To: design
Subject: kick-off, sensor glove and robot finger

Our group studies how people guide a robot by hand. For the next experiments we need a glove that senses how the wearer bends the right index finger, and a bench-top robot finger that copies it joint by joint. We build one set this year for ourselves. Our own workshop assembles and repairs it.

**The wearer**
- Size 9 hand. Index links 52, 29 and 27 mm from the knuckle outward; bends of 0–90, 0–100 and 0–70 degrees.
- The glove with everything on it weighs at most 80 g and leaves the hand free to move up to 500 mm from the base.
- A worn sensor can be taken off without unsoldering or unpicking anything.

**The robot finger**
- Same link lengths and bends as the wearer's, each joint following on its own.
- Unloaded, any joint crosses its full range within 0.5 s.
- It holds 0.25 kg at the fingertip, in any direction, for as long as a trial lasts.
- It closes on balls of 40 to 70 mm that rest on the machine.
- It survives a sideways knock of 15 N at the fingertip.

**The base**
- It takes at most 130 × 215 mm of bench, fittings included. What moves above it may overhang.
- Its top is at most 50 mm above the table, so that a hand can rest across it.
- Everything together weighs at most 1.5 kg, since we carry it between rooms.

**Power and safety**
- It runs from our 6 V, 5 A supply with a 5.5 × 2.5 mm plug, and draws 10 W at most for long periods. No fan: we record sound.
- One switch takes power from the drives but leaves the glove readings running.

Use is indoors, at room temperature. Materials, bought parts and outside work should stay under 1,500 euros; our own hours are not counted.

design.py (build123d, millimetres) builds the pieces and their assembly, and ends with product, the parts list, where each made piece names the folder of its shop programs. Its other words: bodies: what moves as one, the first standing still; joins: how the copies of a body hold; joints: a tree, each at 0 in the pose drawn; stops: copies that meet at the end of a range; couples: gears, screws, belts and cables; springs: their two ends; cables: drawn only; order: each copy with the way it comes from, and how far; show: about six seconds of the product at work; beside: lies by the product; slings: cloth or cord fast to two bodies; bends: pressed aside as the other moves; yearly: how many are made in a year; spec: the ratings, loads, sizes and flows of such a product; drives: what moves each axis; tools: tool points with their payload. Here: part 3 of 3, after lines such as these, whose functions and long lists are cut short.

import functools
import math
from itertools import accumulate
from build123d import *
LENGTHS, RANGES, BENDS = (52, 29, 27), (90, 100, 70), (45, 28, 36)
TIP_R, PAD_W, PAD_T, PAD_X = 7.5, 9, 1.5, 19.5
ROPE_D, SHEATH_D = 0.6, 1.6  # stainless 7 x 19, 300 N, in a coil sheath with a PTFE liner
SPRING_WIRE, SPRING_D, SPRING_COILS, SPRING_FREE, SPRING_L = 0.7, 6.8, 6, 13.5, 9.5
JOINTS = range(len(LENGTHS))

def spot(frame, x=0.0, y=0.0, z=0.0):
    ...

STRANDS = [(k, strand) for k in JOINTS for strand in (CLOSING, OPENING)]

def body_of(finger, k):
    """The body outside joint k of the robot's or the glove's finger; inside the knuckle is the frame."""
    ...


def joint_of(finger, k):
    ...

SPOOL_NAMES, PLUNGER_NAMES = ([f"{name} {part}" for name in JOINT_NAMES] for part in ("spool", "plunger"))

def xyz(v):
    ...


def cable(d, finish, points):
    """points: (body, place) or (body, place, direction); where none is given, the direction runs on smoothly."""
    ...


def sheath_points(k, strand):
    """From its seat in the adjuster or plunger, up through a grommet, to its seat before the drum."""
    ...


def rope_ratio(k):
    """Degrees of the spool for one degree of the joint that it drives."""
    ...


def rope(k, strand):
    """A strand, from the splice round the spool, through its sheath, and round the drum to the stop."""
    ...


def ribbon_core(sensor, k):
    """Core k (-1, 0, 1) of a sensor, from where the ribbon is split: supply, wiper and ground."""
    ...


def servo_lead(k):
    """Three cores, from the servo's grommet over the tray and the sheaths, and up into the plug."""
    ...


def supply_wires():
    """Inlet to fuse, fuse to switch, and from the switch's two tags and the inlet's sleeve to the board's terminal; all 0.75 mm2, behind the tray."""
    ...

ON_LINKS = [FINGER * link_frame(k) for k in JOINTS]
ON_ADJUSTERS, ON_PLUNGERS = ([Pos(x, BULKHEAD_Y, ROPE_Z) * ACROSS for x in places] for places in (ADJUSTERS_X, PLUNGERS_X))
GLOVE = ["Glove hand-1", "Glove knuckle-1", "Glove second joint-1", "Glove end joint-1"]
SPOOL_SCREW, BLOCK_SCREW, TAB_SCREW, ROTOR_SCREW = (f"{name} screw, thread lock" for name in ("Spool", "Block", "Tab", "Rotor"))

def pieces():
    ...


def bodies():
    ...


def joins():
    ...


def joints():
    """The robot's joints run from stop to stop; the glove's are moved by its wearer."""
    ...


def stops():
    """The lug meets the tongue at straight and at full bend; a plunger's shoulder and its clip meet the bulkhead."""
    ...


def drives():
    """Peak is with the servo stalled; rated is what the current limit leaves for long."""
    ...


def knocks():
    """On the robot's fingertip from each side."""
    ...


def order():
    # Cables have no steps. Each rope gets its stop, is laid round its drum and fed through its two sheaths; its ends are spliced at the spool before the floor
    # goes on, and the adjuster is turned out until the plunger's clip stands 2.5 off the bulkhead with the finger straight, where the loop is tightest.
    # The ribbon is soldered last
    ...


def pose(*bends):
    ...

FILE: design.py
product = {
    "name": "Sensor glove with three-joint tendon robot finger",
    "yearly": 1,
    "pieces": pieces(),
    "bodies": bodies(),
    "joins": joins(),
    "joints": joints(),
    "stops": stops(),
    "couples": [{"follows": SPOOL_NAMES[k], "drive": joint_of("robot", k), "ratio": rope_ratio(k), "cable": True} for k in JOINTS],
    "springs": [{"copy": f"Tension spring-{k + 1}", "from": ["frame", xyz(spot(place))], "to": [PLUNGER_NAMES[k], xyz(spot(place, z=SPRING_L))]}
                for k, place in enumerate(ON_PLUNGERS)],
    "drives": drives(),
    "tools": [{"on": "Fingertip pad-1", "at": xyz(spot(ON_LINKS[2], PAD_X, 0, -TIP_R - PAD_T)), "payload_kg": 0.25}],
    "beside": [GLOVE[0]],
    "bends": [[GLOVE[0], f"{name}-3"] for name in ("Potentiometer", ROTOR_SCREW, TAB_SCREW)],
    "slings": [[GLOVE[k + 1], body_of("glove", k - 1), body_of("glove", k)] for k in JOINTS],
    # Supply: 6 V, 5 A from an outside unit, through the inlet and a 3.15 A slow fuse.
    # Servo rail: 6 V, 1.6 A lasting and 4.2 A at most, through the 10 A stop switch to the terminal, and through a transistor that blocks a reversed supply.
    # Each servo (1.4 A at stall) has its own driver, its lead to a socket, a 0.75 A resettable fuse, and a shunt on an analogue input of the controller.
    # By that current the controller feels the work, and eases each servo back to 0.53 A within a second.
    # Logic rail: from ahead of the switch, through a 0.2 A resettable fuse and a diode to a 5 V regulator, 30 mA, for the controller and the glove's three
    # sensors. Their wipers reach its analogue inputs by the ribbon, and each sets the pulse of the same joint's servo.
    # The ribbon is one cable: a piece from its plug to the glove's knuckle, and from there nine split cores
    "cables": [*(rope(*strand) for strand in STRANDS), *(cable(SHEATH_D, "steel", sheath_points(*strand)) for strand in STRANDS),
               *(ribbon_core(sensor, k) for sensor in JOINTS for k in (-1, 0, 1)), *(servo_lead(k) for k in JOINTS), *supply_wires()],
    "order": order(),
    "show": [{"move": pose(*bends), "seconds": 1} for bends in ((0, 0, 0), (0, 90, 0), (0, 0, 70), (55, 0, 0), (25, 70, 55), BENDS)],
    "spec": {"grams": 1260, "volts": 6, "watts": 10, "loads": knocks()},
}
